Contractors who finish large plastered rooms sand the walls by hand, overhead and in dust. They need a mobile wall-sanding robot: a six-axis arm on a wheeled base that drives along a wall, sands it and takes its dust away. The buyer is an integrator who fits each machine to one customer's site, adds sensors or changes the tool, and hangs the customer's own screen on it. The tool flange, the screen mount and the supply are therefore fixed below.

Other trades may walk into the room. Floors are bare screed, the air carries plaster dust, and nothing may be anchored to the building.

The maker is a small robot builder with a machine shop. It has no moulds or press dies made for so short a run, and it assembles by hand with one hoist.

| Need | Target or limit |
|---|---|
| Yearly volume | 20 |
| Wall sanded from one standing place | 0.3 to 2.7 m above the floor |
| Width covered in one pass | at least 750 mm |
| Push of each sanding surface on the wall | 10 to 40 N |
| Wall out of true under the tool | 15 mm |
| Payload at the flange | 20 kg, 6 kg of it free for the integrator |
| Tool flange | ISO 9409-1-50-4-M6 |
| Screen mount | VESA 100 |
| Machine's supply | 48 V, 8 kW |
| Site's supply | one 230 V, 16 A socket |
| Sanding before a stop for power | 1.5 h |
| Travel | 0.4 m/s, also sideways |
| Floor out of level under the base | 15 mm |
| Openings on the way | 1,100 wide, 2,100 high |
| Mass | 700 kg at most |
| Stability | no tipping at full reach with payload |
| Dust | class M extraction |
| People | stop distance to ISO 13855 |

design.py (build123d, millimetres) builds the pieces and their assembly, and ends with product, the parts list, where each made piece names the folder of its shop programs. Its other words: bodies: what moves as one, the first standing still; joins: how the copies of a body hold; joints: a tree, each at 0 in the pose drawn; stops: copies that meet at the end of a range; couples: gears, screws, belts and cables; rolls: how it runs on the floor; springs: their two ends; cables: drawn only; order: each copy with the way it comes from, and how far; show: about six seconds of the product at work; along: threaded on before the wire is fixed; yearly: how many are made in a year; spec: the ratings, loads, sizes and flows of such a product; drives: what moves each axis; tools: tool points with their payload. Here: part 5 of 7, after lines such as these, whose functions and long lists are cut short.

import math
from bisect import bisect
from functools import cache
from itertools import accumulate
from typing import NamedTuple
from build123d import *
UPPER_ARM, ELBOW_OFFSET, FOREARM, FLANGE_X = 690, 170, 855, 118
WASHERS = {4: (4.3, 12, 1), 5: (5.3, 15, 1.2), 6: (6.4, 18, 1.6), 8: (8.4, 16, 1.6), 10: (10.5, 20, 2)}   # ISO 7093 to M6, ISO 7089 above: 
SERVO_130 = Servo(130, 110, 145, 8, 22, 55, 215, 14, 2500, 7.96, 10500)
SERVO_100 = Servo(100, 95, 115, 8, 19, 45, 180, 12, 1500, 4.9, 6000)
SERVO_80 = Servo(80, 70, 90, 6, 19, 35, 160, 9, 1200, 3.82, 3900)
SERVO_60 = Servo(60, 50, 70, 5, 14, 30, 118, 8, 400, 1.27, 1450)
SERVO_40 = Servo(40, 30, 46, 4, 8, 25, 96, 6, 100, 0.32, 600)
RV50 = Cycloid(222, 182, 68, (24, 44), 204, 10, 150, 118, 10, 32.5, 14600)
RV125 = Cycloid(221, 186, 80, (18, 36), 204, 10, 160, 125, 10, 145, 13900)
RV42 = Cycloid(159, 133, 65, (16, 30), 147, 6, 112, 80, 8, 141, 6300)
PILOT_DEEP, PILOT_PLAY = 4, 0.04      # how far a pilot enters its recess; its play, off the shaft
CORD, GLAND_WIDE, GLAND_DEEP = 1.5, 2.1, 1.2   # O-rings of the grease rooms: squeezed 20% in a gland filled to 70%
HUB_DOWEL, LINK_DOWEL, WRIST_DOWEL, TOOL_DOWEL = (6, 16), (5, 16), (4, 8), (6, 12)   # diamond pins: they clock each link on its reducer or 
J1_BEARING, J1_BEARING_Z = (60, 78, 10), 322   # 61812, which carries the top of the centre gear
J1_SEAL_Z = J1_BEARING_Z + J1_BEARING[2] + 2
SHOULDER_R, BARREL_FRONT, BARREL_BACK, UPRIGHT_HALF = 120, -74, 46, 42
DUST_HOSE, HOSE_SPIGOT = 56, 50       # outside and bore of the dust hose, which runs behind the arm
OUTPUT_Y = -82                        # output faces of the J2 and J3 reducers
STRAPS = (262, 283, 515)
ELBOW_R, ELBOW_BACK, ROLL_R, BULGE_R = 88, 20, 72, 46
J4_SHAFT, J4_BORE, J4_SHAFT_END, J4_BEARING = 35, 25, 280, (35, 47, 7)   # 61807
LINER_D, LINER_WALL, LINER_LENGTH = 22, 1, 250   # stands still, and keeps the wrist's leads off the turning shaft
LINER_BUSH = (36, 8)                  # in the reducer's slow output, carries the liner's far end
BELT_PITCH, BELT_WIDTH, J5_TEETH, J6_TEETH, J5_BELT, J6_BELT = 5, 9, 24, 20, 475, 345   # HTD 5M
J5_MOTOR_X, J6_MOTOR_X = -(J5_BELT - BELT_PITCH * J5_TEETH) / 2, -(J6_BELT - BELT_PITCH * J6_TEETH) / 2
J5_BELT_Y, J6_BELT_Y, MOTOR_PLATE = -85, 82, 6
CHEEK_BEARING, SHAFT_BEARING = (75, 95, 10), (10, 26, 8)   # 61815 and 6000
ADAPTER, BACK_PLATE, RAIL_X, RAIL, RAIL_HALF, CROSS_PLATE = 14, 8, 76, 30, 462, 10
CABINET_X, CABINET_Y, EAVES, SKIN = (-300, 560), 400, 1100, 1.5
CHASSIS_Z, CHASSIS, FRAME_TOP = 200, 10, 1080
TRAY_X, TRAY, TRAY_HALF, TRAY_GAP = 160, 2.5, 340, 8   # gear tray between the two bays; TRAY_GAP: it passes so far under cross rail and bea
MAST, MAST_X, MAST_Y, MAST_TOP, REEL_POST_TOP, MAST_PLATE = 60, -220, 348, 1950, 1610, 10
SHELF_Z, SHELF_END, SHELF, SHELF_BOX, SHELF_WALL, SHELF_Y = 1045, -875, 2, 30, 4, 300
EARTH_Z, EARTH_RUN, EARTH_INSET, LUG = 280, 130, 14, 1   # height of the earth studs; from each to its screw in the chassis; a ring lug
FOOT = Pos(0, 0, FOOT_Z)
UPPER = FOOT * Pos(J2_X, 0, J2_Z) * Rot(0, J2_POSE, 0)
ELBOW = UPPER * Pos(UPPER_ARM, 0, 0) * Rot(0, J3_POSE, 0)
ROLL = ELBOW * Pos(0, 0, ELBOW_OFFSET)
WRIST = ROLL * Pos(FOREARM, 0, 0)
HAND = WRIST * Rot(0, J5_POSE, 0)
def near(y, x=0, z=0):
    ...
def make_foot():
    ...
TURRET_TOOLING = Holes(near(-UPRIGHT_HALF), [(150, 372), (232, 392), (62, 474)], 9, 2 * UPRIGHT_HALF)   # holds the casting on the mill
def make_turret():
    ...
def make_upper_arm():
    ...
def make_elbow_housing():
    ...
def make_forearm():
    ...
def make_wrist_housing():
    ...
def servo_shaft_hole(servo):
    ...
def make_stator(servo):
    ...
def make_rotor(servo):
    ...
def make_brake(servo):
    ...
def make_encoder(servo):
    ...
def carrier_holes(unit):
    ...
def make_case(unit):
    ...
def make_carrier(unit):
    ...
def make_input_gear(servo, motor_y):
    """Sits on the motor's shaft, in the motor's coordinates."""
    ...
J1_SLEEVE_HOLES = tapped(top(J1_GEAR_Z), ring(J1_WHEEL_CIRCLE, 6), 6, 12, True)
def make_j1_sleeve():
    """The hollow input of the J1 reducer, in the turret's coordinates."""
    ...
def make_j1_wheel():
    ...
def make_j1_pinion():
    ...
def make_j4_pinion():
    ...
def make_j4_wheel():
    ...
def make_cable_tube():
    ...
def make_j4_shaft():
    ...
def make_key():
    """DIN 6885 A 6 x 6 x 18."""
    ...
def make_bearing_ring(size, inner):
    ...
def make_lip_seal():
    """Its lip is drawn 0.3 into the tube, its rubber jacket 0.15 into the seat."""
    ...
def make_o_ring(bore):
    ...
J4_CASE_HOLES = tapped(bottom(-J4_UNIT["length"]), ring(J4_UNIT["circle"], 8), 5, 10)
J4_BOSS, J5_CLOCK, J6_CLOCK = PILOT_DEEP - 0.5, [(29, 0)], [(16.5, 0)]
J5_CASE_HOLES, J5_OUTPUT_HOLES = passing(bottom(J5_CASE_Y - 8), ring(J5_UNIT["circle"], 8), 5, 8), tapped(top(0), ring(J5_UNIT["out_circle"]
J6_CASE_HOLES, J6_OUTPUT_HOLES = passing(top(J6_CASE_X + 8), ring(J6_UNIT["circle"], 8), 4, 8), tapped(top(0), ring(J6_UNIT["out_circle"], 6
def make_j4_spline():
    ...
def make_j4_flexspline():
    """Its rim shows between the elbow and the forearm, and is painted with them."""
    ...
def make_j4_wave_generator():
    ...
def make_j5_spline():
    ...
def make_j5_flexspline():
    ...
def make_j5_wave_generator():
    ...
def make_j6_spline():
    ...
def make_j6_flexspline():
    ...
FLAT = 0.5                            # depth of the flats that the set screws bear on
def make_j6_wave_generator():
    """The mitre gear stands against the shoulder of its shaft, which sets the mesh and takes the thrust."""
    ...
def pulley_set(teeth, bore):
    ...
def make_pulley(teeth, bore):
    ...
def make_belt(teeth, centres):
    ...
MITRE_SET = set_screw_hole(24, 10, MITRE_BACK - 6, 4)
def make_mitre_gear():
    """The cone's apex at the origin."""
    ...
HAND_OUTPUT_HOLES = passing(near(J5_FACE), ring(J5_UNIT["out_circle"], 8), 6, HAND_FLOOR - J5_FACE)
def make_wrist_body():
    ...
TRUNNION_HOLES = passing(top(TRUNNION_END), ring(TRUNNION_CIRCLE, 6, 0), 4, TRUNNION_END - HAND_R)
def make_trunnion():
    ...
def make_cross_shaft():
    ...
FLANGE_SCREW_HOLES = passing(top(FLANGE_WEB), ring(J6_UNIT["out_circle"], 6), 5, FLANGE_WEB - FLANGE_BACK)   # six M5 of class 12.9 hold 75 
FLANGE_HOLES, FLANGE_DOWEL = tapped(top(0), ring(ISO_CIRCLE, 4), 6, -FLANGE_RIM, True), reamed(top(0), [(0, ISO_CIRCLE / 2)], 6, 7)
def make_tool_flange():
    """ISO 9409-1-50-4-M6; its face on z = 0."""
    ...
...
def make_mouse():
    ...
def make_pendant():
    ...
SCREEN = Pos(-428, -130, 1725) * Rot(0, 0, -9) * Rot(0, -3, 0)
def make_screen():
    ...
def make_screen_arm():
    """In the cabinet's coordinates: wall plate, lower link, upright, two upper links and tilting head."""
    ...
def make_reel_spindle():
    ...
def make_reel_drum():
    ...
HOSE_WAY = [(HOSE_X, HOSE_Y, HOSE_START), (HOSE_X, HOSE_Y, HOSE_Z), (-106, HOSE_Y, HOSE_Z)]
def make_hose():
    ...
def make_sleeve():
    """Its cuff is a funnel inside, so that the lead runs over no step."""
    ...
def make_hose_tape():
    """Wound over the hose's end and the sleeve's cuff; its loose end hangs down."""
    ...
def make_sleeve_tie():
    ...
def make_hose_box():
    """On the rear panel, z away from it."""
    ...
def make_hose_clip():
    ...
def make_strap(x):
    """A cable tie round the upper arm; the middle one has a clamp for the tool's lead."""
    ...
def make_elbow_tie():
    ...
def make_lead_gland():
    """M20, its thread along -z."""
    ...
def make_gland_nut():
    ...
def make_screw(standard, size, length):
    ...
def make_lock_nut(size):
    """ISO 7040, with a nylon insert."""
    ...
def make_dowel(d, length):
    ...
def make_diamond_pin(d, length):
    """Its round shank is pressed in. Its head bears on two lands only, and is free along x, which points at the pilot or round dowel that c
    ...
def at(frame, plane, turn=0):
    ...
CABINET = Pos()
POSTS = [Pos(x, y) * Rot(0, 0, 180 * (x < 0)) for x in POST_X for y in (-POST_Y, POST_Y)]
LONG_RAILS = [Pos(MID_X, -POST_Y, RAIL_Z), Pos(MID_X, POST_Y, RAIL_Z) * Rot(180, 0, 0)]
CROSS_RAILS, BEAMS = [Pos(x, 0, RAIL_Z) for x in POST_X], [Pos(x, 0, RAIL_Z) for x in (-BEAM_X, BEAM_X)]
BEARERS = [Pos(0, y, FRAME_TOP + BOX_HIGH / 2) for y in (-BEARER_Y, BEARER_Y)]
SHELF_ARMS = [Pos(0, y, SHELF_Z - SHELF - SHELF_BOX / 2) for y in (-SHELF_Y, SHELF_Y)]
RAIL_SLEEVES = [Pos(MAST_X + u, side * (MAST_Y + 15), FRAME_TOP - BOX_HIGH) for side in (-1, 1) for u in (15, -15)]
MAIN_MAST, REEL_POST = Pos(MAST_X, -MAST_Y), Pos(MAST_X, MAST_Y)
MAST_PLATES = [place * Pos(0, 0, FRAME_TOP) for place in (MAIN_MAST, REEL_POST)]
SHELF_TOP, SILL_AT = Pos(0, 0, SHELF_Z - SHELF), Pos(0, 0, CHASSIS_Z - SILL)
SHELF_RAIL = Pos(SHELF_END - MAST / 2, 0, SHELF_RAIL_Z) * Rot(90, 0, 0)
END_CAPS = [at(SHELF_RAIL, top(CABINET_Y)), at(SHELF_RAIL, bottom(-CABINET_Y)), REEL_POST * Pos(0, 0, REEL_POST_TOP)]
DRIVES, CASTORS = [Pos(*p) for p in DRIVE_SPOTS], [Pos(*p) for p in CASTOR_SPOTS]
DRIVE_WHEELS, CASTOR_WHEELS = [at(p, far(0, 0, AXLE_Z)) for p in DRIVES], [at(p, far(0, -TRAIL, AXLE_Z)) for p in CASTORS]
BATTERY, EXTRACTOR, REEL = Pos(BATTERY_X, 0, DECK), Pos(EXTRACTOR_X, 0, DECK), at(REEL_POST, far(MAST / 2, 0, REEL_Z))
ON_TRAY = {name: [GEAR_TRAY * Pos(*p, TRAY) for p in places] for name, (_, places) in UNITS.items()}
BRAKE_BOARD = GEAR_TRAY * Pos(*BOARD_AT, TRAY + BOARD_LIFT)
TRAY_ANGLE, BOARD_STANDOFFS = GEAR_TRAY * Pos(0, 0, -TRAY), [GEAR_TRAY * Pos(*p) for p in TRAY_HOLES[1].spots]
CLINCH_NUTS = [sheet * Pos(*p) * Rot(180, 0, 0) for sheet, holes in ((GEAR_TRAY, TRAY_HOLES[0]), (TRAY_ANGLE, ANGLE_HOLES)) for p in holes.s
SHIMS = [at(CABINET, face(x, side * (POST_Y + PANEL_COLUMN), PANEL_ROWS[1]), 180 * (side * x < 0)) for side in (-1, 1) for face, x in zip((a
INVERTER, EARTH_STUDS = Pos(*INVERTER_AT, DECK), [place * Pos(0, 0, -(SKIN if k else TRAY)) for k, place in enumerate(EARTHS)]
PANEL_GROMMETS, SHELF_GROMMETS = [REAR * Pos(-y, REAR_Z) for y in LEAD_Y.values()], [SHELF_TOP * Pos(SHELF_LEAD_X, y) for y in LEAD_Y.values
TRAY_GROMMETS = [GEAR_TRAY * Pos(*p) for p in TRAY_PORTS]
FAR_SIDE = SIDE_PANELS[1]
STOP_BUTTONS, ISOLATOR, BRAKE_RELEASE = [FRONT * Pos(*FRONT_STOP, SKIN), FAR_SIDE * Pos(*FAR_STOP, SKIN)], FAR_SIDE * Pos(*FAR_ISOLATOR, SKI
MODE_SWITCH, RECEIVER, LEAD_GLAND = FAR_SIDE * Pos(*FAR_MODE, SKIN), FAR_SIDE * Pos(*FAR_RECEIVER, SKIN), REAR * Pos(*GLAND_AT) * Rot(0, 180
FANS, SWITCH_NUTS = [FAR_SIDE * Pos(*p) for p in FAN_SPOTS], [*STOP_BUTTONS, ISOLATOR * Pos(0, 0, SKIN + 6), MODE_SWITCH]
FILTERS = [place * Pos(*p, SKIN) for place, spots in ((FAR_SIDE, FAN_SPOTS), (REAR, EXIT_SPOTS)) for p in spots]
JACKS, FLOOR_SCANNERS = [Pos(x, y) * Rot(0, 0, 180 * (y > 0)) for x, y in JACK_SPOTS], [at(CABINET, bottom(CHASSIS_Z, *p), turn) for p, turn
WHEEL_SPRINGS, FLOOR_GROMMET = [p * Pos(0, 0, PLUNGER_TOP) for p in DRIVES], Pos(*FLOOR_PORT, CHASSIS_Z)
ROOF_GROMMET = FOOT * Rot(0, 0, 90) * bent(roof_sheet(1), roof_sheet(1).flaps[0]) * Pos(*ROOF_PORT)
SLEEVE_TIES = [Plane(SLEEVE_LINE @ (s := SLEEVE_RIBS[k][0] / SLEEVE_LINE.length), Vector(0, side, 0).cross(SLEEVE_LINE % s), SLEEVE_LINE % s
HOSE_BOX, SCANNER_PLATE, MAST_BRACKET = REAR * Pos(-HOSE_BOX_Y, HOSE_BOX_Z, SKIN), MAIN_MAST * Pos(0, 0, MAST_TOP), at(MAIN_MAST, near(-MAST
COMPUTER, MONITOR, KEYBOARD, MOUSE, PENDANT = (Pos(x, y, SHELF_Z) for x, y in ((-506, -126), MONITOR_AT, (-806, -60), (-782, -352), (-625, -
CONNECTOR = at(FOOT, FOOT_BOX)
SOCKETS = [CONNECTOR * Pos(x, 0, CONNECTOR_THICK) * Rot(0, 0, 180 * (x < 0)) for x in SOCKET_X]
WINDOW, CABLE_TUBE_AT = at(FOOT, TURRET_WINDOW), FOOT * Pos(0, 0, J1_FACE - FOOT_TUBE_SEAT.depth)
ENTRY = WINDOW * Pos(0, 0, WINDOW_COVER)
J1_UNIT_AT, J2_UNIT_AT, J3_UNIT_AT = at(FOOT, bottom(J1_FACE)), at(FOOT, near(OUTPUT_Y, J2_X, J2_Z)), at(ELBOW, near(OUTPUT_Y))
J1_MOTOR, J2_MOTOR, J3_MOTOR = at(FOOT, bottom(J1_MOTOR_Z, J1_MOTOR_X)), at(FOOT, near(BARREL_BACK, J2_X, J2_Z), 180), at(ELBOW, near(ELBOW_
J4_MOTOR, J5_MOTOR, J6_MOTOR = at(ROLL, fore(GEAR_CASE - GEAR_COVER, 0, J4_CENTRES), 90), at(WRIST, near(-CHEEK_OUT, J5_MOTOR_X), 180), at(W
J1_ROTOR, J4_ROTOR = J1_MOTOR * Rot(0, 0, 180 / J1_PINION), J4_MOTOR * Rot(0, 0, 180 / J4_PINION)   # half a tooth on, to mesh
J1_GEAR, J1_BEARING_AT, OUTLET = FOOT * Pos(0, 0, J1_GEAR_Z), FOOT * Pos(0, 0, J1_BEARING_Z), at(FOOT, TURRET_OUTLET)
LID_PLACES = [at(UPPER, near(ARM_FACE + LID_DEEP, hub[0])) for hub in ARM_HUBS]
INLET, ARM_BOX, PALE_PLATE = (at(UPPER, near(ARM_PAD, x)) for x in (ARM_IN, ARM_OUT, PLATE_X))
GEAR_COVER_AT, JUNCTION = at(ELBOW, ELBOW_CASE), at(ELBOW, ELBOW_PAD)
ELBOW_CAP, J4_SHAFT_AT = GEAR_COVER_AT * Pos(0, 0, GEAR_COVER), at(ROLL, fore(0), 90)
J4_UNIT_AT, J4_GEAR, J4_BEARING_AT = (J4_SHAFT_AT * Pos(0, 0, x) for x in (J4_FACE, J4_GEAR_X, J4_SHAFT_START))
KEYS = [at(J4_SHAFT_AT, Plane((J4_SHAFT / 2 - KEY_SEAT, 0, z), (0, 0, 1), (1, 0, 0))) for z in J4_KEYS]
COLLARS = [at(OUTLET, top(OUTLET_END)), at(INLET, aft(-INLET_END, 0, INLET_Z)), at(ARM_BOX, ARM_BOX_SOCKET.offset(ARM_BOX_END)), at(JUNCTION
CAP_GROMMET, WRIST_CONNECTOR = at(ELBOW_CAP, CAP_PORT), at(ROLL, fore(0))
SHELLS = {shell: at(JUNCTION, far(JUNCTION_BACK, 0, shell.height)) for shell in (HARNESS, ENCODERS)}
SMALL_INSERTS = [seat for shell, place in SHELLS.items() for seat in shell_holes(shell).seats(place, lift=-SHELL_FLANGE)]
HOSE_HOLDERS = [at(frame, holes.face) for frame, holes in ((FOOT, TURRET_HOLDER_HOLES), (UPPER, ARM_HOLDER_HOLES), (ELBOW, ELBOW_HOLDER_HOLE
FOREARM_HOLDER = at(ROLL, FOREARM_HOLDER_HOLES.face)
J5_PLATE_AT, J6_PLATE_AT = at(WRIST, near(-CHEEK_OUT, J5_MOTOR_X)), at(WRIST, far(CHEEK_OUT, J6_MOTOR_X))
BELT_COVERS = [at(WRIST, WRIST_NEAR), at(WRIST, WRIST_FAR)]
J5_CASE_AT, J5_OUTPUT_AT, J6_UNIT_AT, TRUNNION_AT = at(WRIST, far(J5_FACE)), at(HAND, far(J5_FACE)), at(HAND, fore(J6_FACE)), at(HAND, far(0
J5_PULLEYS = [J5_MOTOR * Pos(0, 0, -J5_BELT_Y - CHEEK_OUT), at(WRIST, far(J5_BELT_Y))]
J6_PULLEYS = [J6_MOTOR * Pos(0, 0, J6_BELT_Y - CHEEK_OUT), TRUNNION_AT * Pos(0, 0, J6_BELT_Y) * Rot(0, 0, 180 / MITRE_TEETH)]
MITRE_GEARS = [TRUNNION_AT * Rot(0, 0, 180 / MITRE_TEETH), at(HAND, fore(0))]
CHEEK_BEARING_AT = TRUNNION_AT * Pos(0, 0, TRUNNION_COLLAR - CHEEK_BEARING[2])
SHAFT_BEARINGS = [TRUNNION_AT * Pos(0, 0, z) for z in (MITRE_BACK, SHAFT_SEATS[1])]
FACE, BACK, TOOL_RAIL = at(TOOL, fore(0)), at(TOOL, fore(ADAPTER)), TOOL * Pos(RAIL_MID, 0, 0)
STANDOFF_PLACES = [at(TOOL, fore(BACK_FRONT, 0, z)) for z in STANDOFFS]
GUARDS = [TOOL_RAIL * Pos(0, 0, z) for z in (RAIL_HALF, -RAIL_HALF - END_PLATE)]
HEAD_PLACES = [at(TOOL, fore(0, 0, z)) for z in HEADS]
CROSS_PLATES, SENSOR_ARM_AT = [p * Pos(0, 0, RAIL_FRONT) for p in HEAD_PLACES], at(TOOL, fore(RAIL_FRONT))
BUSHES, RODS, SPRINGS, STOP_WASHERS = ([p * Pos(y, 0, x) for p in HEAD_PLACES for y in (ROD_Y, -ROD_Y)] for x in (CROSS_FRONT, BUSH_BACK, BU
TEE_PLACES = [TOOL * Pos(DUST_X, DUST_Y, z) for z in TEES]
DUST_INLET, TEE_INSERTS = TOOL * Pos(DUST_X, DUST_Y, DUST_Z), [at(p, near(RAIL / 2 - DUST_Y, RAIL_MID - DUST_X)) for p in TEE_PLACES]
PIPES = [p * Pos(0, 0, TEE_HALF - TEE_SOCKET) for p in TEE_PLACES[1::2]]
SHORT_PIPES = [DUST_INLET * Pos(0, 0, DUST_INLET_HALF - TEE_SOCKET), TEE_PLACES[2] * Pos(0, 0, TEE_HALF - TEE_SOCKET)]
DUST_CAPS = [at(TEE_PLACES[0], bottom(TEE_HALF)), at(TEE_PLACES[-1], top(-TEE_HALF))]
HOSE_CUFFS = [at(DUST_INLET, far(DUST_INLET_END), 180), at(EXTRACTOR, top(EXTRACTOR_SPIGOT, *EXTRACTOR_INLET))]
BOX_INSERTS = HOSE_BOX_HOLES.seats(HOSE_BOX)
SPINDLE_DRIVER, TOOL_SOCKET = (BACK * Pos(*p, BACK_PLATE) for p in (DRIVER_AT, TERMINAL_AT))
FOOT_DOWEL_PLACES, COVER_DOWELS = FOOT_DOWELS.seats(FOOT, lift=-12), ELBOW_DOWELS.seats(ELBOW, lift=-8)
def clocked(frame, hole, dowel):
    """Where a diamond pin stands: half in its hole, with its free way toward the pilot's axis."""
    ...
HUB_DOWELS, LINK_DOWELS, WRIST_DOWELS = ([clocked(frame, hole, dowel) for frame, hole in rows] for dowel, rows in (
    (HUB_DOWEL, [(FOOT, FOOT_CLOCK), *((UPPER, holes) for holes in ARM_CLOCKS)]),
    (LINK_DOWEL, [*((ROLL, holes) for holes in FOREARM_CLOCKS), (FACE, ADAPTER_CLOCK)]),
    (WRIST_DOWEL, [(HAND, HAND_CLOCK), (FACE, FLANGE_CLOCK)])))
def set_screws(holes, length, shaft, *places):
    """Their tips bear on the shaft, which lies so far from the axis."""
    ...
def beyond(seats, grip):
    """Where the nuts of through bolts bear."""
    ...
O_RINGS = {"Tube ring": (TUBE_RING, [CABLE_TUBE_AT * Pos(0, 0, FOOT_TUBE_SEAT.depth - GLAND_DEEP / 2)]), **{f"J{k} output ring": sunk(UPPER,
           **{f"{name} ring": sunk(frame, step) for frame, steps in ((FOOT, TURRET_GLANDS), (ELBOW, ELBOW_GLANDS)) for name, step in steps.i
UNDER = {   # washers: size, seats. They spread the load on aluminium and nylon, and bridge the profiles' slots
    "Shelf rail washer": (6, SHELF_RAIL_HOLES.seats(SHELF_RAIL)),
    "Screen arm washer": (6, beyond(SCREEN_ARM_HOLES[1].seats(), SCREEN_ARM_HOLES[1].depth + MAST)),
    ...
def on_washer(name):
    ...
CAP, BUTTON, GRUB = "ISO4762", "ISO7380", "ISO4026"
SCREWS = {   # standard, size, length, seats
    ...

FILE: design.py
    "J5 pulley screw": (GRUB, 4, 8, set_screws(pulley_set(J5_TEETH, 14), 8, 6.99, *J5_PULLEYS)),
    "J6 pulley screw": (GRUB, 4, 8, set_screws(pulley_set(J6_TEETH, 8), 8, 3.99, J6_PULLEYS[0]) + set_screws(pulley_set(J6_TEETH, 8), 8, 4 - FLAT, J6_PULLEYS[1])),
    "J5 case screw": (CAP, 5, 18, J5_CASE_HOLES.seats(J5_CASE_AT)),
    "J5 output screw": (CAP, 6, 20, beyond(HAND_OUTPUT_HOLES.seats(HAND), HAND_OUTPUT_HOLES.depth)),
    "Trunnion screw": (CAP, 4, 30, TRUNNION_HOLES.seats(TRUNNION_AT)),
    "Mitre screw": (GRUB, 4, 6, set_screws(MITRE_SET, 6, 5 - FLAT, *MITRE_GEARS)),
    "Belt cover screw": (CAP, 4, 20, BELT_COVER_HOLES.seats(*BELT_COVERS)),
    "J6 case screw": (CAP, 4, 16, J6_CASE_HOLES.seats(J6_UNIT_AT)),
    "Flange screw": (CAP, 5, 14, FLANGE_SCREW_HOLES.seats(FACE)),
    "Adapter screw": (CAP, 6, 16, ADAPTER_FLANGE_HOLES.seats(FACE)),
    "Back plate screw": (CAP, 6, 20, BACK_PLATE_HOLES.seats(BACK)),
    "Standoff screw": (CAP, 8, 20, BACK_PLATE_STUDS.seats(BACK)),
    "Tool box screw": (CAP, 6, 16, [s for holes in BACK_PLATE_BOXES for s in holes.seats(BACK)]),
    "Rail screw": (CAP, 6, 45, on_washer("Rail washer")),
    "Cross plate screw": (CAP, 6, 40, on_washer("Cross plate washer")),
    "Tee screw": (CAP, 5, 40, RAIL_TEE_HOLES.seats(TOOL_RAIL)),
    "Guard screw": (CAP, 8, 20, [s for holes in RAIL_ENDS for s in holes.seats(TOOL_RAIL, lift=END_PLATE)]),
    "Sensor screw": (CAP, 5, 16, SENSOR_ARM_HOLES.seats(SENSOR_ARM_AT)),
    "Bush screw": (CAP, 4, 16, BUSH_HOLES.seats(*BUSHES)),
    "Rod screw": (CAP, 5, 16, YOKE_HOLES[1].seats(*HEAD_PLACES)),
    "Stop screw": (CAP, 5, 12, ROD_HOLES[0].seats(*RODS, lift=WASHERS[5][2])),
    "Head motor screw": (CAP, 5, 14, YOKE_HOLES[0].seats(*HEAD_PLACES)),
    "Shroud screw": (BUTTON, 4, 8, SHROUD_HOLES.seats(*HEAD_PLACES)),
    "Keeper screw": (CAP, 4, 10, on_washer("Keeper washer")),   # set with thread-locking compound; the key carries the torque
    "Pad screw": (BUTTON, 5, 10, PAD_HOLES.seats(*HEAD_PLACES)),
}
NUTS = [*beyond(UNDER["Shelf rail washer"][1], MAST + SHELF), *on_washer("Screen arm washer"), on_washer("Clip washer")[1], *on_washer("Bracket washer")]


def screws(name):
    *size, seats = SCREWS[name]
    return [seat * make_screw(*size) for seat in seats]


def washers(name):
    size, seats = UNDER[name]
    return [seat * make_washer(size) for seat in seats]


def o_rings(name):
    bore, places = O_RINGS[name]
    return [place * make_o_ring(bore) for place in places]


J2_CARRIER_AT, J3_CARRIER_AT = at(UPPER, near(OUTPUT_Y)), at(UPPER, near(OUTPUT_Y, UPPER_ARM))
WALL_SENSOR, BLANKING_PLUGS = SENSOR_ARM_AT * Pos(SENSOR_Y, 0, CROSS_PLATE), TURRET_TOOLING.seats(FOOT) + beyond(TURRET_TOOLING.seats(FOOT), TURRET_TOOLING.depth)

if __name__ == "__main__":
    assembly = Compound(children=[
        Pos(0, 0, CHASSIS_Z) * make_chassis_plate(),  # Chassis plate-1
        *[place * make_post() for place in POSTS],  # Post
        *[place * make_long_rail() for place in LONG_RAILS],  # Long rail
        *[place * make_rail_sleeve() for place in RAIL_SLEEVES],  # Rail sleeve
        *[place * make_cross_rail() for place in CROSS_RAILS],  # Cross rail
        *[place * make_beam() for place in BEAMS],  # Beam
        *[place * make_bearer() for place in BEARERS],  # Bearer
        FOOT * make_arm_plate(),  # Arm plate-1
        *[place * make_mast_plate() for place in MAST_PLATES],  # Mast plate

        *[place * make_shelf_arm() for place in SHELF_ARMS],  # Shelf arm
        SIDE_PANELS[0] * make_side_panel(),  # Side panel-1
        FAR_SIDE * make_far_panel(),  # Far panel-1
        *[place * make_panel_shim() for place in SHIMS],  # Panel shim
        FRONT * make_front_panel(),  # Front panel-1
        REAR * make_rear_panel(),  # Rear panel-1
        FOOT * make_front_roof(),  # Front roof-1
        FOOT * Rot(0, 0, 90) * make_far_roof(),  # Far roof-1
        FOOT * Rot(0, 0, 180) * make_rear_roof(),  # Rear roof-1
        FOOT * Rot(0, 0, 270) * make_near_roof(),  # Near roof-1
        GEAR_TRAY * make_gear_tray(),  # Gear tray-1
        TRAY_ANGLE * make_tray_angle(),  # Tray angle-1
        SHELF_TOP * make_shelf(),  # Shelf-1
        SILL_AT * make_sill(),  # Sill-1
        MAIN_MAST * make_mast(),  # Mast-1
        REEL_POST * make_reel_post(),  # Reel post-1
        SHELF_RAIL * make_shelf_rail(),  # Shelf rail-1
        *[place * make_end_cap() for place in END_CAPS],  # End cap
        SCANNER_PLATE * make_scanner_plate(),  # Scanner plate-1
        SCANNER_PLATE * Pos(0, 0, 5) * make_scanner(),  # Scanner-1
        MAST_BRACKET * make_mast_bracket(),  # Mast bracket-1
        *[place * make_wheel_mount(True) for place in DRIVES],  # Drive mount
        *[place * make_drive_head() for place in DRIVES],  # Drive head
        *[place * make_wheel_spring() for place in WHEEL_SPRINGS],  # Wheel spring
        *[place * make_wheel_fork(0) for place in DRIVES],  # Drive fork
        *[place * make_wheel(118) for place in DRIVE_WHEELS],  # Drive wheel
        *[place * make_wheel_mount(False) for place in CASTORS],  # Castor mount
        *[place * make_wheel_fork(TRAIL) for place in CASTORS],  # Castor fork
        *[place * make_wheel(52) for place in CASTOR_WHEELS],  # Castor wheel
        *[place * make_jack() for place in JACKS],  # Jack
        *[place * make_jack_foot() for place in JACKS],  # Jack foot
        *[place * make_floor_scanner() for place in FLOOR_SCANNERS],  # Floor scanner
        BATTERY * make_battery(),  # Battery-1
        EXTRACTOR * make_extractor(),  # Dust extractor-1
        EXTRACTOR * make_dust_bin(),  # Dust bin-1
        *[place * make_unit(UNITS["Large drive"][0]) for place in ON_TRAY["Large drive"]],  # Large drive
        *[place * make_unit(UNITS["Small drive"][0]) for place in ON_TRAY["Small drive"]],  # Small drive
        ON_TRAY["Controller"][0] * make_unit(UNITS["Controller"][0]),  # Controller-1
        INVERTER * make_inverter(),  # Inverter-1
        ON_TRAY["DC contactor"][0] * make_unit(UNITS["DC contactor"][0]),  # DC contactor-1
        ON_TRAY["Fuse block"][0] * make_unit(UNITS["Fuse block"][0]),  # Fuse block-1
        ON_TRAY["Supply"][0] * make_unit(UNITS["Supply"][0]),  # Supply-1
        ON_TRAY["Contactor"][0] * make_unit(UNITS["Contactor"][0]),  # Contactor-1
        ON_TRAY["Safety relay"][0] * make_unit(UNITS["Safety relay"][0]),  # Safety relay-1
        ON_TRAY["Breaker"][0] * make_unit(UNITS["Breaker"][0]),  # Breaker-1
        ON_TRAY["Branch breaker"][0] * make_unit(UNITS["Branch breaker"][0]),  # Branch breaker-1
        ON_TRAY["Extractor contactor"][0] * make_unit(UNITS["Extractor contactor"][0]),  # Extractor contactor-1
        ON_TRAY["Bus hub"][0] * make_unit(UNITS["Bus hub"][0]),  # Bus hub-1
        BRAKE_BOARD * make_brake_board(),  # Brake board-1
        *[place * make_board_standoff() for place in BOARD_STANDOFFS],  # Board standoff
        *[place * make_clinch_nut() for place in CLINCH_NUTS],  # Clinch nut
        *[place * make_earth_stud() for place in EARTH_STUDS],  # Earth stud
        *[place * make_lug() for place in EARTHS + EARTH_FEET],  # Earth lug
        *[place * Pos(0, 0, LUG) * make_lock_nut(5) for place in EARTHS],  # Earth nut
        *[place * make_grommet(SKIN) for place in PANEL_GROMMETS],  # Panel grommet
        *[place * make_grommet(SHELF) for place in SHELF_GROMMETS],  # Shelf grommet
        *[place * make_grommet(TRAY) for place in TRAY_GROMMETS],  # Tray grommet
        FLOOR_GROMMET * make_grommet(CHASSIS),  # Floor grommet-1
        ROOF_GROMMET * make_grommet(SKIN, ROOF_PORT_D, DUST_HOSE),  # Roof grommet-1
        *[place * make_fan() for place in FANS],  # Fan
        *[place * make_filter_frame() for place in FILTERS],  # Filter frame
        *[place * make_filter_mat() for place in FILTERS],  # Filter mat
        *[place * make_stop_button() for place in STOP_BUTTONS],  # Stop button
        BRAKE_RELEASE * make_brake_release(),  # Brake release-1
        ISOLATOR * make_isolator(),  # Isolator-1
        MODE_SWITCH * make_mode_switch(),  # Mode switch-1
        RECEIVER * make_radio_receiver(),  # Radio receiver-1
        *[place * make_switch_nut() for place in SWITCH_NUTS],  # Switch nut
        COMPUTER * make_computer(),  # Computer-1
        MONITOR * make_monitor(),  # Monitor-1
        KEYBOARD * make_keyboard(),  # Keyboard-1
        MOUSE * make_mouse(),  # Mouse-1
        PENDANT * make_pendant(),  # Pendant-1
        SCREEN * make_screen(),  # Touch screen-1
        CABINET * make_screen_arm(),  # Screen arm-1
        REEL * make_reel_spindle(),  # Reel spindle-1
        REEL * make_reel_drum(),  # Reel drum-1
        HOSE_BOX * make_hose_box(),  # Hose box-1
        LEAD_GLAND * make_lead_gland(),  # Lead gland-1
        LEAD_GLAND * make_gland_nut(),  # Gland nut-1
        CABINET * make_hose(),  # Hose-1
        CABINET * make_sleeve(),  # Sleeve-1
        Pos(*HOSE_WAY[-1]) * make_hose_tape(),  # Hose tape-1
        *[place * make_sleeve_tie() for place in SLEEVE_TIES],  # Sleeve tie
        CABINET * make_hose_clip(),  # Hose clip-1
        *[place * make_insert(*INSERT) for place in BOX_INSERTS + TEE_INSERTS],  # Insert
        FOOT * make_foot(),  # Foot-1
        *[place * make_dowel(10, 24) for place in FOOT_DOWEL_PLACES],  # Foot dowel
        *[place * make_diamond_pin(*HUB_DOWEL) for place in HUB_DOWELS],  # Hub dowel
        *[place * make_diamond_pin(*LINK_DOWEL) for place in LINK_DOWELS],  # Link dowel
        *[place * make_diamond_pin(*WRIST_DOWEL) for place in WRIST_DOWELS],  # Wrist dowel
        CONNECTOR * make_connector_plate(),  # Connector plate-1
        SOCKETS[0] * make_socket(SIZE_16B),  # Socket-1
        SOCKETS[0] * make_plug(SIZE_16B, 40),  # Plug-1
        SOCKETS[1] * make_socket(SIZE_10B),  # Signal socket-1
        SOCKETS[1] * make_plug(SIZE_10B, 32),  # Signal plug-1
        CABLE_TUBE_AT * make_cable_tube(),  # Cable tube-1
        J1_UNIT_AT * make_carrier(RV50),  # J1 carrier-1
        J1_UNIT_AT * make_case(RV50),  # J1 case-1
        FOOT * make_j1_sleeve(),  # J1 input sleeve-1
        J1_GEAR * make_j1_wheel(),  # J1 wheel-1
        J1_BEARING_AT * make_bearing_ring(J1_BEARING, True),  # J1 bearing inner-1
        J1_BEARING_AT * make_bearing_ring(J1_BEARING, False),  # J1 bearing outer-1
        J1_ROTOR * make_j1_pinion(),  # J1 pinion-1
        J1_MOTOR * make_stator(SERVO_100),  # J1 stator-1
        J1_ROTOR * make_rotor(SERVO_100),  # J1 rotor-1
        J1_MOTOR * make_brake(SERVO_100),  # J1 brake-1
        J1_MOTOR * make_encoder(SERVO_100),  # J1 encoder-1
        FOOT * make_turret(),  # Turret-1
        FOOT * Pos(0, 0, J1_SEAL_Z) * make_lip_seal(),  # Lip seal-1
        *[place * make_blanking_plug() for place in BLANKING_PLUGS],  # Blanking plug
        OUTLET * make_turret_outlet(),  # Turret outlet-1
        WINDOW * make_window_cover(),  # Window cover-1
        ENTRY * make_cable_entry(),  # Cable entry-1
        J2_UNIT_AT * make_case(RV125),  # J2 case-1
        J2_CARRIER_AT * make_carrier(RV125),  # J2 carrier-1
        J2_MOTOR * make_input_gear(SERVO_130, BARREL_BACK),  # J2 input gear-1
        J2_MOTOR * make_stator(SERVO_130),  # J2 stator-1
        J2_MOTOR * make_rotor(SERVO_130),  # J2 rotor-1
        J2_MOTOR * make_brake(SERVO_130),  # J2 brake-1
        J2_MOTOR * make_encoder(SERVO_130),  # J2 encoder-1
        UPPER * make_upper_arm(),  # Upper arm-1
        LID_PLACES[0] * make_shoulder_lid(),  # Shoulder lid-1
        LID_PLACES[1] * make_elbow_lid(),  # Elbow lid-1
        PALE_PLATE * make_side_plate(),  # Side plate-1
        INLET * make_arm_inlet(),  # Arm inlet-1
        ARM_BOX * make_arm_box(),  # Arm box-1
        UPPER * make_strap(STRAPS[0]),  # Shoulder strap-1
        UPPER * make_strap(STRAPS[1]),  # Inner strap-1
        UPPER * make_strap(STRAPS[2]),  # Outer strap-1
        J3_UNIT_AT * make_case(RV42),  # J3 case-1
        J3_CARRIER_AT * make_carrier(RV42),  # J3 carrier-1
        J3_MOTOR * make_input_gear(SERVO_80, ELBOW_BACK),  # J3 input gear-1
        J3_MOTOR * make_stator(SERVO_80),  # J3 stator-1
        J3_MOTOR * make_rotor(SERVO_80),  # J3 rotor-1
        J3_MOTOR * make_brake(SERVO_80),  # J3 brake-1
        J3_MOTOR * make_encoder(SERVO_80),  # J3 encoder-1
        ELBOW * make_elbow_housing(),  # Elbow housing-1
        GEAR_COVER_AT * make_gear_cover(),  # Gear cover-1
        COVER_DOWELS[0] * make_dowel(*LINK_DOWEL),  # Cover dowel-1
        COVER_DOWELS[1] * make_diamond_pin(*LINK_DOWEL),  # Cover diamond pin-1
        ELBOW_CAP * make_elbow_cap(),  # Elbow cap-1
        ELBOW_CAP * make_liner_flange(),  # Liner flange-1
        ELBOW_CAP * Pos(0, 0, LINER_SEAT - LINER_LENGTH) * make_j4_liner(),  # J4 liner-1
        JUNCTION * make_junction_box(),  # Junction box-1
        J4_UNIT_AT * Pos(0, 0, J4_BOSS - LINER_BUSH[1]) * make_liner_bush(),  # Liner bush-1
        CAP_GROMMET * make_cap_grommet(),  # Cap grommet-1
        *[place * make_conduit_clamp() for place in COLLARS],  # Conduit clamp
        SHELLS[HARNESS] * make_round_socket(HARNESS),  # Harness socket-1
        SHELLS[HARNESS] * make_round_plug(HARNESS),  # Harness plug-1
        SHELLS[ENCODERS] * make_round_socket(ENCODERS),  # Feedback socket-1
        SHELLS[ENCODERS] * make_round_plug(ENCODERS),  # Feedback plug-1
        *[place * make_insert(*SMALL_INSERT) for place in SMALL_INSERTS],  # Small insert
        WRIST_CONNECTOR * make_wrist_socket(),  # Wrist socket-1
        WRIST_CONNECTOR * make_wrist_plug(),  # Wrist plug-1
        ROLL * make_elbow_tie(),  # Elbow tie-1
        *[place * make_hose_holder() for place in HOSE_HOLDERS],  # Hose holder
        FOREARM_HOLDER * make_forearm_holder(),  # Forearm holder-1
        J4_MOTOR * make_stator(SERVO_60),  # J4 stator-1
        J4_ROTOR * make_rotor(SERVO_60),  # J4 rotor-1
        J4_MOTOR * make_brake(SERVO_60),  # J4 brake-1
        J4_MOTOR * make_encoder(SERVO_60),  # J4 encoder-1
        J4_ROTOR * make_j4_pinion(),  # J4 pinion-1
        J4_GEAR * make_j4_wheel(),  # J4 wheel-1
        J4_SHAFT_AT * make_j4_shaft(),  # J4 shaft-1
        *[place * make_key() for place in KEYS],  # Key
        J4_BEARING_AT * make_bearing_ring(J4_BEARING, True),  # J4 bearing inner-1
        J4_BEARING_AT * make_bearing_ring(J4_BEARING, False),  # J4 bearing outer-1
        J4_UNIT_AT * make_j4_spline(),  # J4 circular spline-1
        J4_UNIT_AT * make_j4_flexspline(),  # J4 flexspline-1
        J4_UNIT_AT * make_j4_wave_generator(),  # J4 wave generator-1
        ROLL * make_forearm(),  # Forearm-1
        WRIST * make_wrist_housing(),  # Wrist housing-1
        J5_PLATE_AT * make_j5_motor_plate(),  # J5 motor plate-1
        J5_MOTOR * make_stator(SERVO_60),  # J5 stator-1
        J5_MOTOR * make_rotor(SERVO_60),  # J5 rotor-1
        J5_MOTOR * make_brake(SERVO_60),  # J5 brake-1
        J5_MOTOR * make_encoder(SERVO_60),  # J5 encoder-1
        *[place * make_pulley(J5_TEETH, SERVO_60.shaft) for place in J5_PULLEYS],  # J5 pulley
        WRIST * Pos(0, J5_BELT_Y, 0) * make_belt(J5_TEETH, -J5_MOTOR_X),  # J5 belt-1
        J5_CASE_AT * make_j5_spline(),  # J5 circular spline-1
        J5_OUTPUT_AT * make_j5_flexspline(),  # J5 flexspline-1
        J5_CASE_AT * make_j5_wave_generator(),  # J5 wave generator-1
        J6_PLATE_AT * make_j6_motor_plate(),  # J6 motor plate-1
        J6_MOTOR * make_stator(SERVO_40),  # J6 stator-1
        J6_MOTOR * make_rotor(SERVO_40),  # J6 rotor-1
        J6_MOTOR * make_brake(SERVO_40),  # J6 brake-1
        J6_MOTOR * make_encoder(SERVO_40),  # J6 encoder-1
        *[place * make_pulley(J6_TEETH, SERVO_40.shaft) for place in J6_PULLEYS],  # J6 pulley
        WRIST * Pos(0, J6_BELT_Y, 0) * make_belt(J6_TEETH, -J6_MOTOR_X),  # J6 belt-1
        *[place * make_belt_cover() for place in BELT_COVERS],  # Belt cover
        HAND * make_wrist_body(),  # Wrist body-1
        TRUNNION_AT * make_trunnion(),  # Trunnion-1
        CHEEK_BEARING_AT * make_bearing_ring(CHEEK_BEARING, True),  # Cheek bearing inner-1
        CHEEK_BEARING_AT * make_bearing_ring(CHEEK_BEARING, False),  # Cheek bearing outer-1
        MITRE_GEARS[0] * make_cross_shaft(),  # Cross shaft-1
        *[place * make_bearing_ring(SHAFT_BEARING, True) for place in SHAFT_BEARINGS],  # Shaft bearing inner
        *[place * make_bearing_ring(SHAFT_BEARING, False) for place in SHAFT_BEARINGS],  # Shaft bearing outer
        *[place * make_mitre_gear() for place in MITRE_GEARS],  # Mitre gear
        J6_UNIT_AT * make_j6_spline(),  # J6 circular spline-1
        J6_UNIT_AT * make_j6_flexspline(),  # J6 flexspline-1
        J6_UNIT_AT * make_j6_wave_generator(),  # J6 wave generator-1
        FACE * make_tool_flange(),  # Tool flange-1
        clocked(FACE, FLANGE_DOWEL, TOOL_DOWEL) * make_diamond_pin(*TOOL_DOWEL),  # Flange dowel-1
        FACE * make_adapter(),  # Adapter-1
        BACK * make_back_plate(),  # Back plate-1
        *[place * make_standoff() for place in STANDOFF_PLACES],  # Standoff
        SPINDLE_DRIVER * make_spindle_driver(),  # Spindle driver-1
        TOOL_SOCKET * make_tool_socket(),  # Tool socket-1
        TOOL_RAIL * make_tool_rail(),  # Tool rail-1
        GUARDS[0] * make_top_guard(),  # Top guard-1
        GUARDS[1] * make_bottom_guard(),  # Bottom guard-1
        *[place * make_cross_plate() for place in CROSS_PLATES],  # Cross plate
        SENSOR_ARM_AT * make_sensor_arm(),  # Sensor arm-1
        WALL_SENSOR * make_wall_sensor(),  # Wall sensor-1
        *[place * make_linear_bush() for place in BUSHES],  # Linear bush
        *[place * make_guide_rod() for place in RODS],  # Guide rod
        *[place * make_spring() for place in SPRINGS],  # Float spring
        *[place * make_washer(5) for place in STOP_WASHERS],  # Stop washer
        *[place * make_head_motor() for place in HEAD_PLACES],  # Head motor
        *[place * make_head_rotor() for place in HEAD_PLACES],  # Head rotor
        *[place * make_spindle() for place in HEAD_PLACES],  # Spindle
        *[place * make_yoke() for place in HEAD_PLACES],  # Yoke
        *[place * make_shroud() for place in HEAD_PLACES],  # Shroud
        *[place * make_brush_skirt() for place in HEAD_PLACES],  # Brush skirt
        *[place * make_pad_boss() for place in HEAD_PLACES],  # Pad boss
        *[place * make_pad_joint() for place in HEAD_PLACES],  # Pad joint
        *[place * make_pad() for place in HEAD_PLACES],  # Pad
        *[place * make_pad_foam() for place in HEAD_PLACES],  # Pad foam
        *[place * make_sanding_disc() for place in HEAD_PLACES],  # Sanding disc
        *[place * make_dust_tee() for place in TEE_PLACES],  # Dust tee
        *[place * make_dust_pipe() for place in PIPES],  # Dust pipe
        *[place * make_short_pipe() for place in SHORT_PIPES],  # Short pipe
        DUST_INLET * make_dust_inlet(),  # Dust inlet-1
        *[place * make_dust_cap() for place in DUST_CAPS],  # Dust cap
        *[place * make_hose_cuff() for place in HOSE_CUFFS],  # Hose cuff
        *o_rings("Tube ring"),  # Tube ring
        *o_rings("J1 case ring"),  # J1 case ring
        *o_rings("J1 motor ring"),  # J1 motor ring
        *o_rings("J2 case ring"),  # J2 case ring
        *o_rings("J2 motor ring"),  # J2 motor ring
        *o_rings("J2 output ring"),  # J2 output ring
        *o_rings("J3 case ring"),  # J3 case ring
        *o_rings("J3 motor ring"),  # J3 motor ring
        *o_rings("J3 output ring"),  # J3 output ring
        *washers("Shelf rail washer"),  # Shelf rail washer
        *washers("Screen arm washer"),  # Screen arm washer
        *washers("Reel washer"),  # Reel washer
        *washers("Clip washer"),  # Clip washer
        *washers("Bracket washer"),  # Bracket washer
        *washers("J2 output washer"),  # J2 output washer
        *washers("J3 output washer"),  # J3 output washer
        *washers("Rail washer"),  # Rail washer
        *washers("Cross plate washer"),  # Cross plate washer
        *washers("Keeper washer"),  # Keeper washer
        *[place * make_lock_nut(6) for place in NUTS],  # Nut
        *screws("Earth screw"),  # Earth screw
        *screws("Monitor screw"),  # Monitor screw
        *screws("Window screw"),  # Window screw

        *screws("Entry screw"),  # Entry screw
        *screws("Elbow plug"),  # Elbow plug
        *screws("Liner screw"),  # Liner screw
        *screws("Keeper screw"),  # Keeper screw
        *screws("Wheel screw"),  # Wheel screw
        *screws("Unit screw"),  # Unit screw
        *screws("Board screw"),  # Board screw
        *screws("Tray screw"),  # Tray screw
        *screws("Angle screw"),  # Angle screw
        *screws("Deck screw"),  # Deck screw
        *screws("Roof screw"),  # Roof screw
        *screws("Long mast bolt"),  # Long mast bolt
        *screws("Short mast bolt"),  # Short mast bolt
        *screws("Side panel screw"),  # Side panel screw
        *screws("End panel screw"),  # End panel screw
        *screws("Hose box screw"),  # Hose box screw
        *screws("Shelf screw"),  # Shelf screw
        *screws("Sill screw"),  # Sill screw
        *screws("Shelf rail bolt"),  # Shelf rail bolt
        *screws("Screen arm bolt"),  # Screen arm bolt
        *screws("Screen screw"),  # Screen screw
        *screws("Reel bolt"),  # Reel bolt
        *screws("Fan screw"),  # Fan screw
        *screws("Filter screw"),  # Filter screw
        *screws("Release screw"),  # Release screw
        *screws("Receiver screw"),  # Receiver screw
        *screws("Jack screw"),  # Jack screw
        *screws("Floor scanner screw"),  # Floor scanner screw
        *screws("Holder screw"),  # Holder screw
        *screws("Clip bolt"),  # Clip bolt
        *screws("Bracket bolt"),  # Bracket bolt
        *screws("Scanner plate screw"),  # Scanner plate screw
        *screws("Scanner screw"),  # Scanner screw
        *screws("Foot bolt"),  # Foot bolt
        *screws("Connector plate screw"),  # Connector plate screw
        *screws("Socket screw"),  # Socket screw
        *screws("J1 carrier screw"),  # J1 carrier screw
        *screws("J1 case screw"),  # J1 case screw
        *screws("J1 wheel screw"),  # J1 wheel screw
        *screws("J1 motor screw"),  # J1 motor screw
        *screws("J1 set screw"),  # J1 set screw
        *screws("Turret plug"),  # Turret plug
        *screws("Outlet screw"),  # Outlet screw
        *screws("J2 case screw"),  # J2 case screw
        *screws("J2 motor screw"),  # J2 motor screw
        *screws("J2 input screw"),  # J2 input screw
        *screws("J2 output screw"),  # J2 output screw
        *screws("J3 output screw"),  # J3 output screw
        *screws("Arm plug"),  # Arm plug
        *screws("Lid screw"),  # Lid screw
        *screws("Side plate screw"),  # Side plate screw
        *screws("Inlet screw"),  # Inlet screw
        *screws("J3 case screw"),  # J3 case screw
        *screws("J3 motor screw"),  # J3 motor screw
        *screws("J3 input screw"),  # J3 input screw
        *screws("J4 case screw"),  # J4 case screw
        *screws("J4 output screw"),  # J4 output screw
        *screws("J4 wheel set screw"),  # J4 wheel set screw
        *screws("J4 motor screw"),  # J4 motor screw
        *screws("J4 set screw"),  # J4 set screw
        *screws("Gear cover screw"),  # Gear cover screw
        *screws("Cap screw"),  # Cap screw
        *screws("Junction screw"),  # Junction screw
        *screws("Harness screw"),  # Harness screw
        *screws("Wrist screw"),  # Wrist screw
        *screws("J5 motor screw"),  # J5 motor screw
        *screws("J6 motor screw"),  # J6 motor screw
        *screws("J5 plate screw"),  # J5 plate screw
        *screws("J6 plate screw"),  # J6 plate screw
        *screws("J5 pulley screw"),  # J5 pulley screw
        *screws("J6 pulley screw"),  # J6 pulley screw
        *screws("J5 case screw"),  # J5 case screw
        *screws("J5 output screw"),  # J5 output screw
        *screws("Trunnion screw"),  # Trunnion screw
        *screws("Mitre screw"),  # Mitre screw
        *screws("Belt cover screw"),  # Belt cover screw
        *screws("J6 case screw"),  # J6 case screw
        *screws("Flange screw"),  # Flange screw
        *screws("Adapter screw"),  # Adapter screw
        *screws("Back plate screw"),  # Back plate screw
        *screws("Standoff screw"),  # Standoff screw
        *screws("Tool box screw"),  # Tool box screw
        *screws("Rail screw"),  # Rail screw
        *screws("Cross plate screw"),  # Cross plate screw
        *screws("Tee screw"),  # Tee screw
        *screws("Guard screw"),  # Guard screw
        *screws("Sensor screw"),  # Sensor screw
        *screws("Bush screw"),  # Bush screw
        *screws("Rod screw"),  # Rod screw
        *screws("Stop screw"),  # Stop screw
        *screws("Head motor screw"),  # Head motor screw
        *screws("Shroud screw"),  # Shroud screw
        *screws("Pad screw"),  # Pad screw
    ])

# ================================================================ The product: pieces
ORANGE, WHITE, BLACK = "#bd5836 paint", "#dcdcd6 paint", "#1c1c1e paint"
MILD, PLATE, SECTION, CAST, GEAR_STEEL = "mild steel S235", "aluminium 6061-T6", "aluminium 6063-T6", "aluminium A356", "alloy steel 42CrMo4"
MADE = [   # material, finish, pieces
    (MILD, WHITE, "Chassis plate", "Post", "Long rail", "Rail sleeve", "Cross rail", "Beam", "Bearer", "Arm plate", "Mast plate", "Shelf arm"),
    ("steel DC01", WHITE, "Side panel", "Far panel", "Front panel", "Rear panel", "Front roof", "Far roof", "Rear roof", "Near roof", "Shelf", "Sill"),
    ("galvanised steel DX51D", "zinc steel", "Gear tray", "Tray angle", "Panel shim"),
    (SECTION, "aluminium", "Mast", "Reel post", "Shelf rail", "Tool rail"),
    (PLATE, "aluminium", "Scanner plate", "Mast bracket", "J5 motor plate", "J6 motor plate", "Adapter", "Back plate", "Standoff", "Top guard", "Bottom guard", "Cross plate", "Sensor arm",
     "Yoke", "Cable tube", "J4 liner"),
    (PLATE, ORANGE, "Shoulder lid", "Elbow lid", "Window cover", "Gear cover", "Wrist body"),
    (PLATE, "#c9c6bd paint", "Side plate"),
    (MILD, BLACK, "Connector plate"),
    ("cast iron", BLACK, "Foot"),
    ("ductile iron", ORANGE, "Turret"),
    (CAST, ORANGE, "Upper arm", "Elbow housing", "Forearm", "Wrist housing"),
    (GEAR_STEEL, "steel", "J1 wheel", "J1 pinion", "J4 wheel", "J4 pinion"),
    ("steel C45", "steel", "J4 shaft", "Cross shaft", "Trunnion", "Spindle"),
    ("steel C45", "blackened steel", "Tool flange"),
    ("spring steel", "steel", "Float spring"),
    ("PA12", ORANGE, "Belt cover"),
    ("PA12", "black plastic", "Turret outlet", "Arm inlet", "Junction box", "Elbow cap", "Dust tee", "Dust inlet", "Dust cap", "Hose holder", "Forearm holder"),
    ("acetal (POM)", "white plastic", "Liner flange", "Liner bush"),
    ("PA12", "#8d9092 plastic", "Arm box", "Hose box", "Hose clip"),
    ("PA12", "#74777a paint", "Shroud"),
    ("PVC", "#3a3c3e plastic", "Dust pipe", "Short pipe"),
    ("FR4", "green plastic", "Brake board")]
SERVOS = {"J1": SERVO_100, "J2": SERVO_130, "J3": SERVO_80, "J4": SERVO_60, "J5": SERVO_60, "J6": SERVO_40}
SERVO_PARTS = {"stator": 0.55, "rotor": 0.2, "brake": 0.19, "encoder": 0.06}   # shares of the mass


def bought(name, finish, material, parts, **words):
    """The parts of one bought unit, each with its grams and its tapped holes."""
    rows = {part: row if isinstance(row, tuple) else (row,) for part, row in parts.items()}
    return {part: {"bought": name, "finish": finish, "material": material, "grams": round(grams, 1), **({"threads": [t for h in holes for t in h.threads()]} if holes else {}), **words}
            for part, (grams, *holes) in rows.items()}


def servo_unit(joint, servo):
    parts = {f"{joint} {part}": (share * servo.grams, *[servo_shaft_hole(servo)] * (part == "rotor" and joint in ("J2", "J3"))) for part, share in SERVO_PARTS.items()}
    return bought(f"AC servo motor {servo.square} mm 230 V {servo.watts} W {servo.torque} Nm with 24 V brake and absolute encoder", BLACK, "steel", parts)


def cycloid_unit(joint, unit, name, drive):
    return bought(f"cycloidal reducer {name} {unit.ratio}:1 with main bearings and seals", "blackened steel", "steel",
                  {f"{joint} case": 0.4 * unit.grams, f"{joint} carrier": (0.55 * unit.grams, carrier_holes(unit)), f"{joint} {drive}": (0.05 * unit.grams, *[J1_SLEEVE_HOLES] * (unit is RV50))})


def fine_thread(male, d, start, end):
    return [{"male": male, "d": d, "pitch": 1.5, "from": [0, 0, start], "to": [0, 0, end]}]


def coupling(male, d, face=SHELL_FACE):
    """The thread of a round connector's ring."""
    return fine_thread(male, d, face, face - SHELL_FACE + RING_START)


SANDING_PAD = "backing pad 210 mm with rubber swivel joint, 10 mm of foam and a hook-and-loop P180 disc"
J4_REDUCER = "strain wave reducer size 32 hollow 80:1 with crossed-roller bearing and seals"
POWER_POLES, SIGNAL_POLES = "400 V, four modules with 9 poles 40 A, 24 poles 10 A and earth", "250 V, 42 poles 10 A and earth"
HARNESS_POLES, FEEDBACK_POLES, WRIST_POLES = "500 V, 25 poles 13 A and earth, IP65", "63 V, 26 poles 8 A, shielded, IP65", "500 V, 23 poles 13 A and earth"
PIECES = {
    **{name: {"folder": name.lower().replace(" ", "_"), "material": material, "finish": finish} for material, finish, *names in MADE for name in names},
    **{name: {"bought": f"{standard} M{size}x{length}", "finish": "blackened steel"} for name, (standard, size, length, _) in SCREWS.items()},
    **{name: {"bought": standard} for name, standard in (("Nut", "ISO7040 M6"), ("Foot dowel", "ISO2338 10x24"), ("Cover dowel", "ISO2338 5x16"), ("Insert", "INSERT M5x8"),
                                                         ("Clinch nut", "CLINCH M5"), ("Board standoff", "STANDOFF M3x10"),
                                                         ("Earth stud", "STUD M5x12"), ("Earth nut", "ISO7040 M5"), ("Small insert", "INSERT M3x4"))},
    **{name: {"bought": f"ORING {bore}x{CORD}", "finish": "black rubber", "material": "rubber NBR"} for name, (bore, _) in O_RINGS.items()},
    **{name: {"bought": f"ISO7089 M{size}"} if size > 6 else bought(f"washer ISO 7093 M{size}", "steel", "steel", {name: {4: 0.8, 6: 2.8}[size]})[name] for name, (size, _) in UNDER.items()},
    **{name: piece for joint, servo in SERVOS.items() for name, piece in servo_unit(joint, servo).items()},
    **cycloid_unit("J1", RV50, "RV-50C hollow", "input sleeve"), **cycloid_unit("J2", RV125, "RV-125N", "input gear"), **cycloid_unit("J3", RV42, "RV-42N", "input gear"),
    **bought(J4_REDUCER, "steel", "steel", {"J4 circular spline": (1400, J4_CASE_HOLES), "J4 wave generator": 800}), **bought(J4_REDUCER, ORANGE, "steel", {"J4 flexspline": 1300}),
    **bought("strain wave reducer size 25 100:1 with crossed-roller bearing and seals", "steel", "steel", {"J5 circular spline": 800, "J5 flexspline": (500, J5_OUTPUT_HOLES), "J5 wave generator": 200}),
    **bought("strain wave reducer size 17 80:1 with crossed-roller bearing and seals", "steel", "steel", {"J6 circular spline": 400, "J6 flexspline": (200, J6_OUTPUT_HOLES), "J6 wave generator": 100}),
    **bought("ball bearing 6000-2RS C3 10 x 26 x 8", "steel", "steel", {"Shaft bearing inner": 6, "Shaft bearing outer": 13}),
    **bought("ball bearing 61812 C3 60 x 78 x 10", "steel", "steel", {"J1 bearing inner": 45, "J1 bearing outer": 60}),
    **bought("ball bearing 61807-2RS C3 35 x 47 x 7", "steel", "steel", {"J4 bearing inner": 12, "J4 bearing outer": 17}),
    **bought("ball bearing 61815-2RS C3 75 x 95 x 10", "steel", "steel", {"Cheek bearing inner": 60, "Cheek bearing outer": 85}),
    **bought("radial shaft seal 50 x 68 x 8", "black rubber", "rubber NBR", {"Lip seal": 18}),
    **{name: bought(f"diamond locating pin {d} x {length}, hardened, shank n6, head {d - PILOT_PLAY:g}", "steel", "steel", {name: grams})[name]
       for name, (d, length), grams in (("Hub dowel", HUB_DOWEL, 2.7), ("Link dowel", LINK_DOWEL, 1.9), ("Wrist dowel", WRIST_DOWEL, 0.6), ("Flange dowel", TOOL_DOWEL, 2), ("Cover diamond pin", LINK_DOWEL, 1.9))},
    **bought("parallel key DIN 6885 A 6 x 6 x 18", "steel", "steel", {"Key": 5}),
    **bought("timing pulley HTD 5M 24 teeth, bore 14", "aluminium", "aluminium", {"J5 pulley": (42, pulley_set(J5_TEETH, SERVO_60.shaft))}),
    **bought("timing pulley HTD 5M 20 teeth, bore 8", "aluminium", "aluminium", {"J6 pulley": (32, pulley_set(J6_TEETH, SERVO_40.shaft))}),
    **bought(f"timing belt HTD {J5_BELT}-5M-9", "black rubber", "rubber CR", {"J5 belt": 17}), **bought(f"timing belt HTD {J6_BELT}-5M-9", "black rubber", "rubber CR", {"J6 belt": 12}),
    **bought("mitre gear module 1.5, 20 teeth, bore 10, hardened", "steel", "steel", {"Mitre gear": (55, MITRE_SET)}),
    **bought(f"heavy-duty connector size 16B, keyed bulkhead socket with a single lever, {POWER_POLES}", "#8d9092 paint", "aluminium", {"Socket": 300}),
    **bought(f"heavy-duty connector size 16B, keyed hood and plug, {POWER_POLES}", "#8d9092 paint", "aluminium", {"Plug": 380}),
    **bought(f"heavy-duty connector size 10B, keyed bulkhead socket with a single lever, {SIGNAL_POLES}", "#8d9092 paint", "aluminium", {"Signal socket": 200}),
    **bought(f"heavy-duty connector size 10B, keyed hood and plug, {SIGNAL_POLES}", "#8d9092 paint", "aluminium", {"Signal plug": 260}),
    **bought(f"circular connector M45, keyed flange socket, {HARNESS_POLES}", BLACK, "aluminium", {"Harness socket": 90}, threads=coupling(True, HARNESS.thread)),
    **bought(f"circular connector M45, keyed plug with coupling ring, {HARNESS_POLES}", BLACK, "aluminium", {"Harness plug": 140}, threads=coupling(False, HARNESS.thread)),
    **bought(f"circular connector M27, keyed flange socket, {FEEDBACK_POLES}", BLACK, "aluminium", {"Feedback socket": 40}, threads=coupling(True, ENCODERS.thread)),
    **bought(f"circular connector M27, keyed plug with coupling ring, {FEEDBACK_POLES}", BLACK, "aluminium", {"Feedback plug": 70}, threads=coupling(False, ENCODERS.thread)),
    **bought(f"circular connector M36, keyed in-line socket in a 64 mm rubber collar, {WRIST_POLES}", "black rubber", "rubber NBR", {"Wrist socket": 100}, threads=coupling(True, WRIST_THREAD, WRIST_COUPLING[1])),
    **bought(f"circular connector M36, keyed plug with coupling ring, {WRIST_POLES}", "black plastic", "PA6", {"Wrist plug": 55}, threads=coupling(False, WRIST_THREAD, WRIST_COUPLING[1])),
    **bought("cable gland M20 with strain relief, for leads of 7 to 13 mm", "black plastic", "PA6", {"Lead gland": 10}, threads=fine_thread(True, GLAND_THREAD, 0, -10)),
    **bought("lock nut M20 x 1.5", "black plastic", "PA6", {"Gland nut": 2}, threads=fine_thread(False, GLAND_THREAD, -SKIN, -SKIN - 6)),
    **bought("worm-drive hose clamp DIN 3017, 32 to 50 mm", "steel", "stainless steel 304", {"Conduit clamp": 20}),
    **bought("hose cuff 50 mm with its worm-drive clamp", "black rubber", "rubber EPDM", {"Hose cuff": 70}),
    **bought("slit grommet 26 mm with a soft core for four leads", "black rubber", "rubber EPDM", {"Cap grommet": 5}), **bought("rubber blanking plug 9 mm", "#bd5836 rubber", "rubber EPDM", {"Blanking plug": 0.6}),
    **bought("cable tie 12 x 370 with a lead clamp", "black plastic", "PA6", {"Inner strap": 9}, flexible=True), **bought("cable tie 12 x 380", "black plastic", "PA6", {"Outer strap": 8}, flexible=True),
    **bought("cable tie 7 x 530 with a lead clamp", "black plastic", "PA6", {"Elbow tie": 6}, flexible=True), **bought("cable tie 4.8 x 200", "black plastic", "PA6", {"Sleeve tie": 1.5}, flexible=True),
    **bought("cable tie 12 x 380", "black plastic", "PA6", {"Shoulder strap": 8}, flexible=True),
    **bought("adhesive PVC tape 19 mm", "#3a3c3e plastic", "PVC", {"Hose tape": 10}, flexible=True),
    **bought("brushless DC gear motor 48 V 250 W 2.5 Nm 950 rpm with Hall sensors", "#6e1f24 paint", "aluminium", {"Head motor": (900, HEAD_MOTOR_HOLES), "Head rotor": (300, KEEPER_HOLE)}),
    **bought(SANDING_PAD, "aluminium", "aluminium", {"Pad boss": 20}), **bought(SANDING_PAD, "black rubber", "rubber NR", {"Pad joint": 13}),
    **bought(SANDING_PAD, "#d8d6d0 plastic", "PA6", {"Pad": 150, "Sanding disc": 20}), **bought(SANDING_PAD, "#3a3c3e rubber", "foam", {"Pad foam": 25}),
    **bought("nylon ring brush 230 mm", "black plastic", "PA6", {"Brush skirt": 50}),
    **bought("linear slide: flanged ball bush LMH10L with its hardened 10 mm shaft, tapped M5 at both ends", "steel", "steel", {"Linear bush": 85, "Guide rod": (85, *ROD_HOLES)}),
    **bought("washer ISO 7093 M5", "steel", "steel", {"Stop washer": 1.5}), **bought("ring lug M5, 6 mm2", "steel", "copper", {"Earth lug": 2}),
    **bought("split cable entry frame, size 10B, with four strain-relief grommets", "black plastic", "PA6", {"Cable entry": 70}),
    **bought("laser distance sensor 24 V 2 W, 0 to 1000 mm", "#c9cbcc plastic", "ABS", {"Wall sensor": (260, SENSOR_HOLES)}),
    **bought("four-channel brushless driver 48 V 4 x 10 A with CAN bus and a 24 V sensor input", BLACK, "aluminium", {"Spindle driver": (380, box_holes(40))}),
    **bought("junction box with keyed socket, 48 V 30 A and CAN bus", "black plastic", "PA6", {"Tool socket": (120, box_holes(20))}),
    **bought("sprung steered drive wheel 150 mm, 48 V 400 W hub gear motor with brake, 100 W steering gear motor and CAN drivers, 400 kg, spring 800 N", "#3a3c3e paint", "steel",
             {"Drive mount": 3000, "Drive head": 3600, "Wheel spring": 300, "Drive fork": 3000, "Drive wheel": 5000}),
    **bought("levelling jack: linear actuator with 48 V 120 W gear motor, self-locking lead screw, load switch and CAN driver, 60 mm, 5 kN", "#3a3c3e paint", "steel", {"Jack": 2600, "Jack foot": 1200}),
    **bought("safety laser scanner 24 V 7 W, 275 degrees, 7 m field at 50 mm resolution, two safe outputs", "#d8b020 paint", "aluminium", {"Floor scanner": (1150, FLOOR_SCANNER_HOLES)}),
    **bought("swivel castor 150 mm, 400 kg", "#3a3c3e paint", "steel", {"Castor mount": 2200, "Castor fork": 1500, "Castor wheel": 1600}),
    **bought("LiFePO4 battery 48 V 150 Ah with protection board, thermistors and 300 A fuse", BLACK, "steel", {"Battery": 62000}),
    **bought("dust extractor class M 230 V 2400 W, two turbines, 80 l/s at 14 kPa, with a latched 28 l drawer", "#5a5e62 plastic", "PP", {"Dust extractor": 14000, "Dust bin": 1800}),
    **{name: piece for part, what, grams in (("Large drive", "servo drive 230 V 2.5 kW, 45 A peak, with braking resistor, brake output, safe stop, safely limited speed and safe torque off", 2300),
                                             ("Small drive", "servo drive 230 V 400 W, 10 A peak, with braking resistor, brake output, safe stop, safely limited speed and safe torque off", 1100),
                                             ("Controller", "motion controller 24 V 40 W for six servo axes, with a CAN master for wheels, jacks and tool", 1600), ("DC contactor", "contactor 48 V DC 100 A, coil 24 V", 450),
                                             ("Fuse block", "fuse block 58 V with minus rail: 30 A and three of 15 A", 200), ("Bus hub", "distribution hub for hybrid leads: four separate 48 V branches of 30 A, common minus, CAN bus", 350),
                                             ("Supply", "power supply 230 V to 24 V 10 A", 900), ("Contactor", "contactor 230 V 32 A, coil 24 V", 500),
                                             ("Extractor contactor", "contactor 230 V 25 A, coil 24 V", 250),
                                             ("Safety relay", "configurable safety relay 24 V with ten two-channel inputs, monitored reset, four instant and eight delayed contacts of 6 A", 600),
                                             ("Breaker", "RCD 30 mA with circuit breakers of 32 A, 16 A and 6 A, 230 V", 600),
                                             ("Branch breaker", "row of circuit breakers on a busbar, 230 V: three of 20 A and three of 6 A", 750))
       for name, piece in bought(what, "#77797c plastic", "PC", {part: grams}).items()},
    **bought("inverter and charger 48 V to 230 V 8000 W, 16 kW for 5 s, with fan, 16 A input breaker and earth relay", "#77797c paint", "steel", {"Inverter": 18000}),
    **{f"{name} grommet": bought(f"grommet 36 / 44 for {sheet} mm sheet", "black rubber", "rubber EPDM", {name: 7})[name] for name, sheet in (("Panel", SKIN), ("Shelf", SHELF), ("Tray", TRAY), ("Floor", CHASSIS))},
    **bought(f"grommet {DUST_HOSE} / {ROOF_PORT_D} for {SKIN} mm sheet", "black rubber", "rubber EPDM", {"Roof grommet": 10}),
    **bought("emergency stop button 22 mm, two NC contacts 24 V", "#c0281e plastic", "PC", {"Stop button": 60}, threads=fine_thread(True, 22, 0, -14)),
    **bought("brake release box 24 V with key switch and six hold-to-run buttons", "#d8b020 plastic", "PC", {"Brake release": (260, RELEASE_HOLES)}),
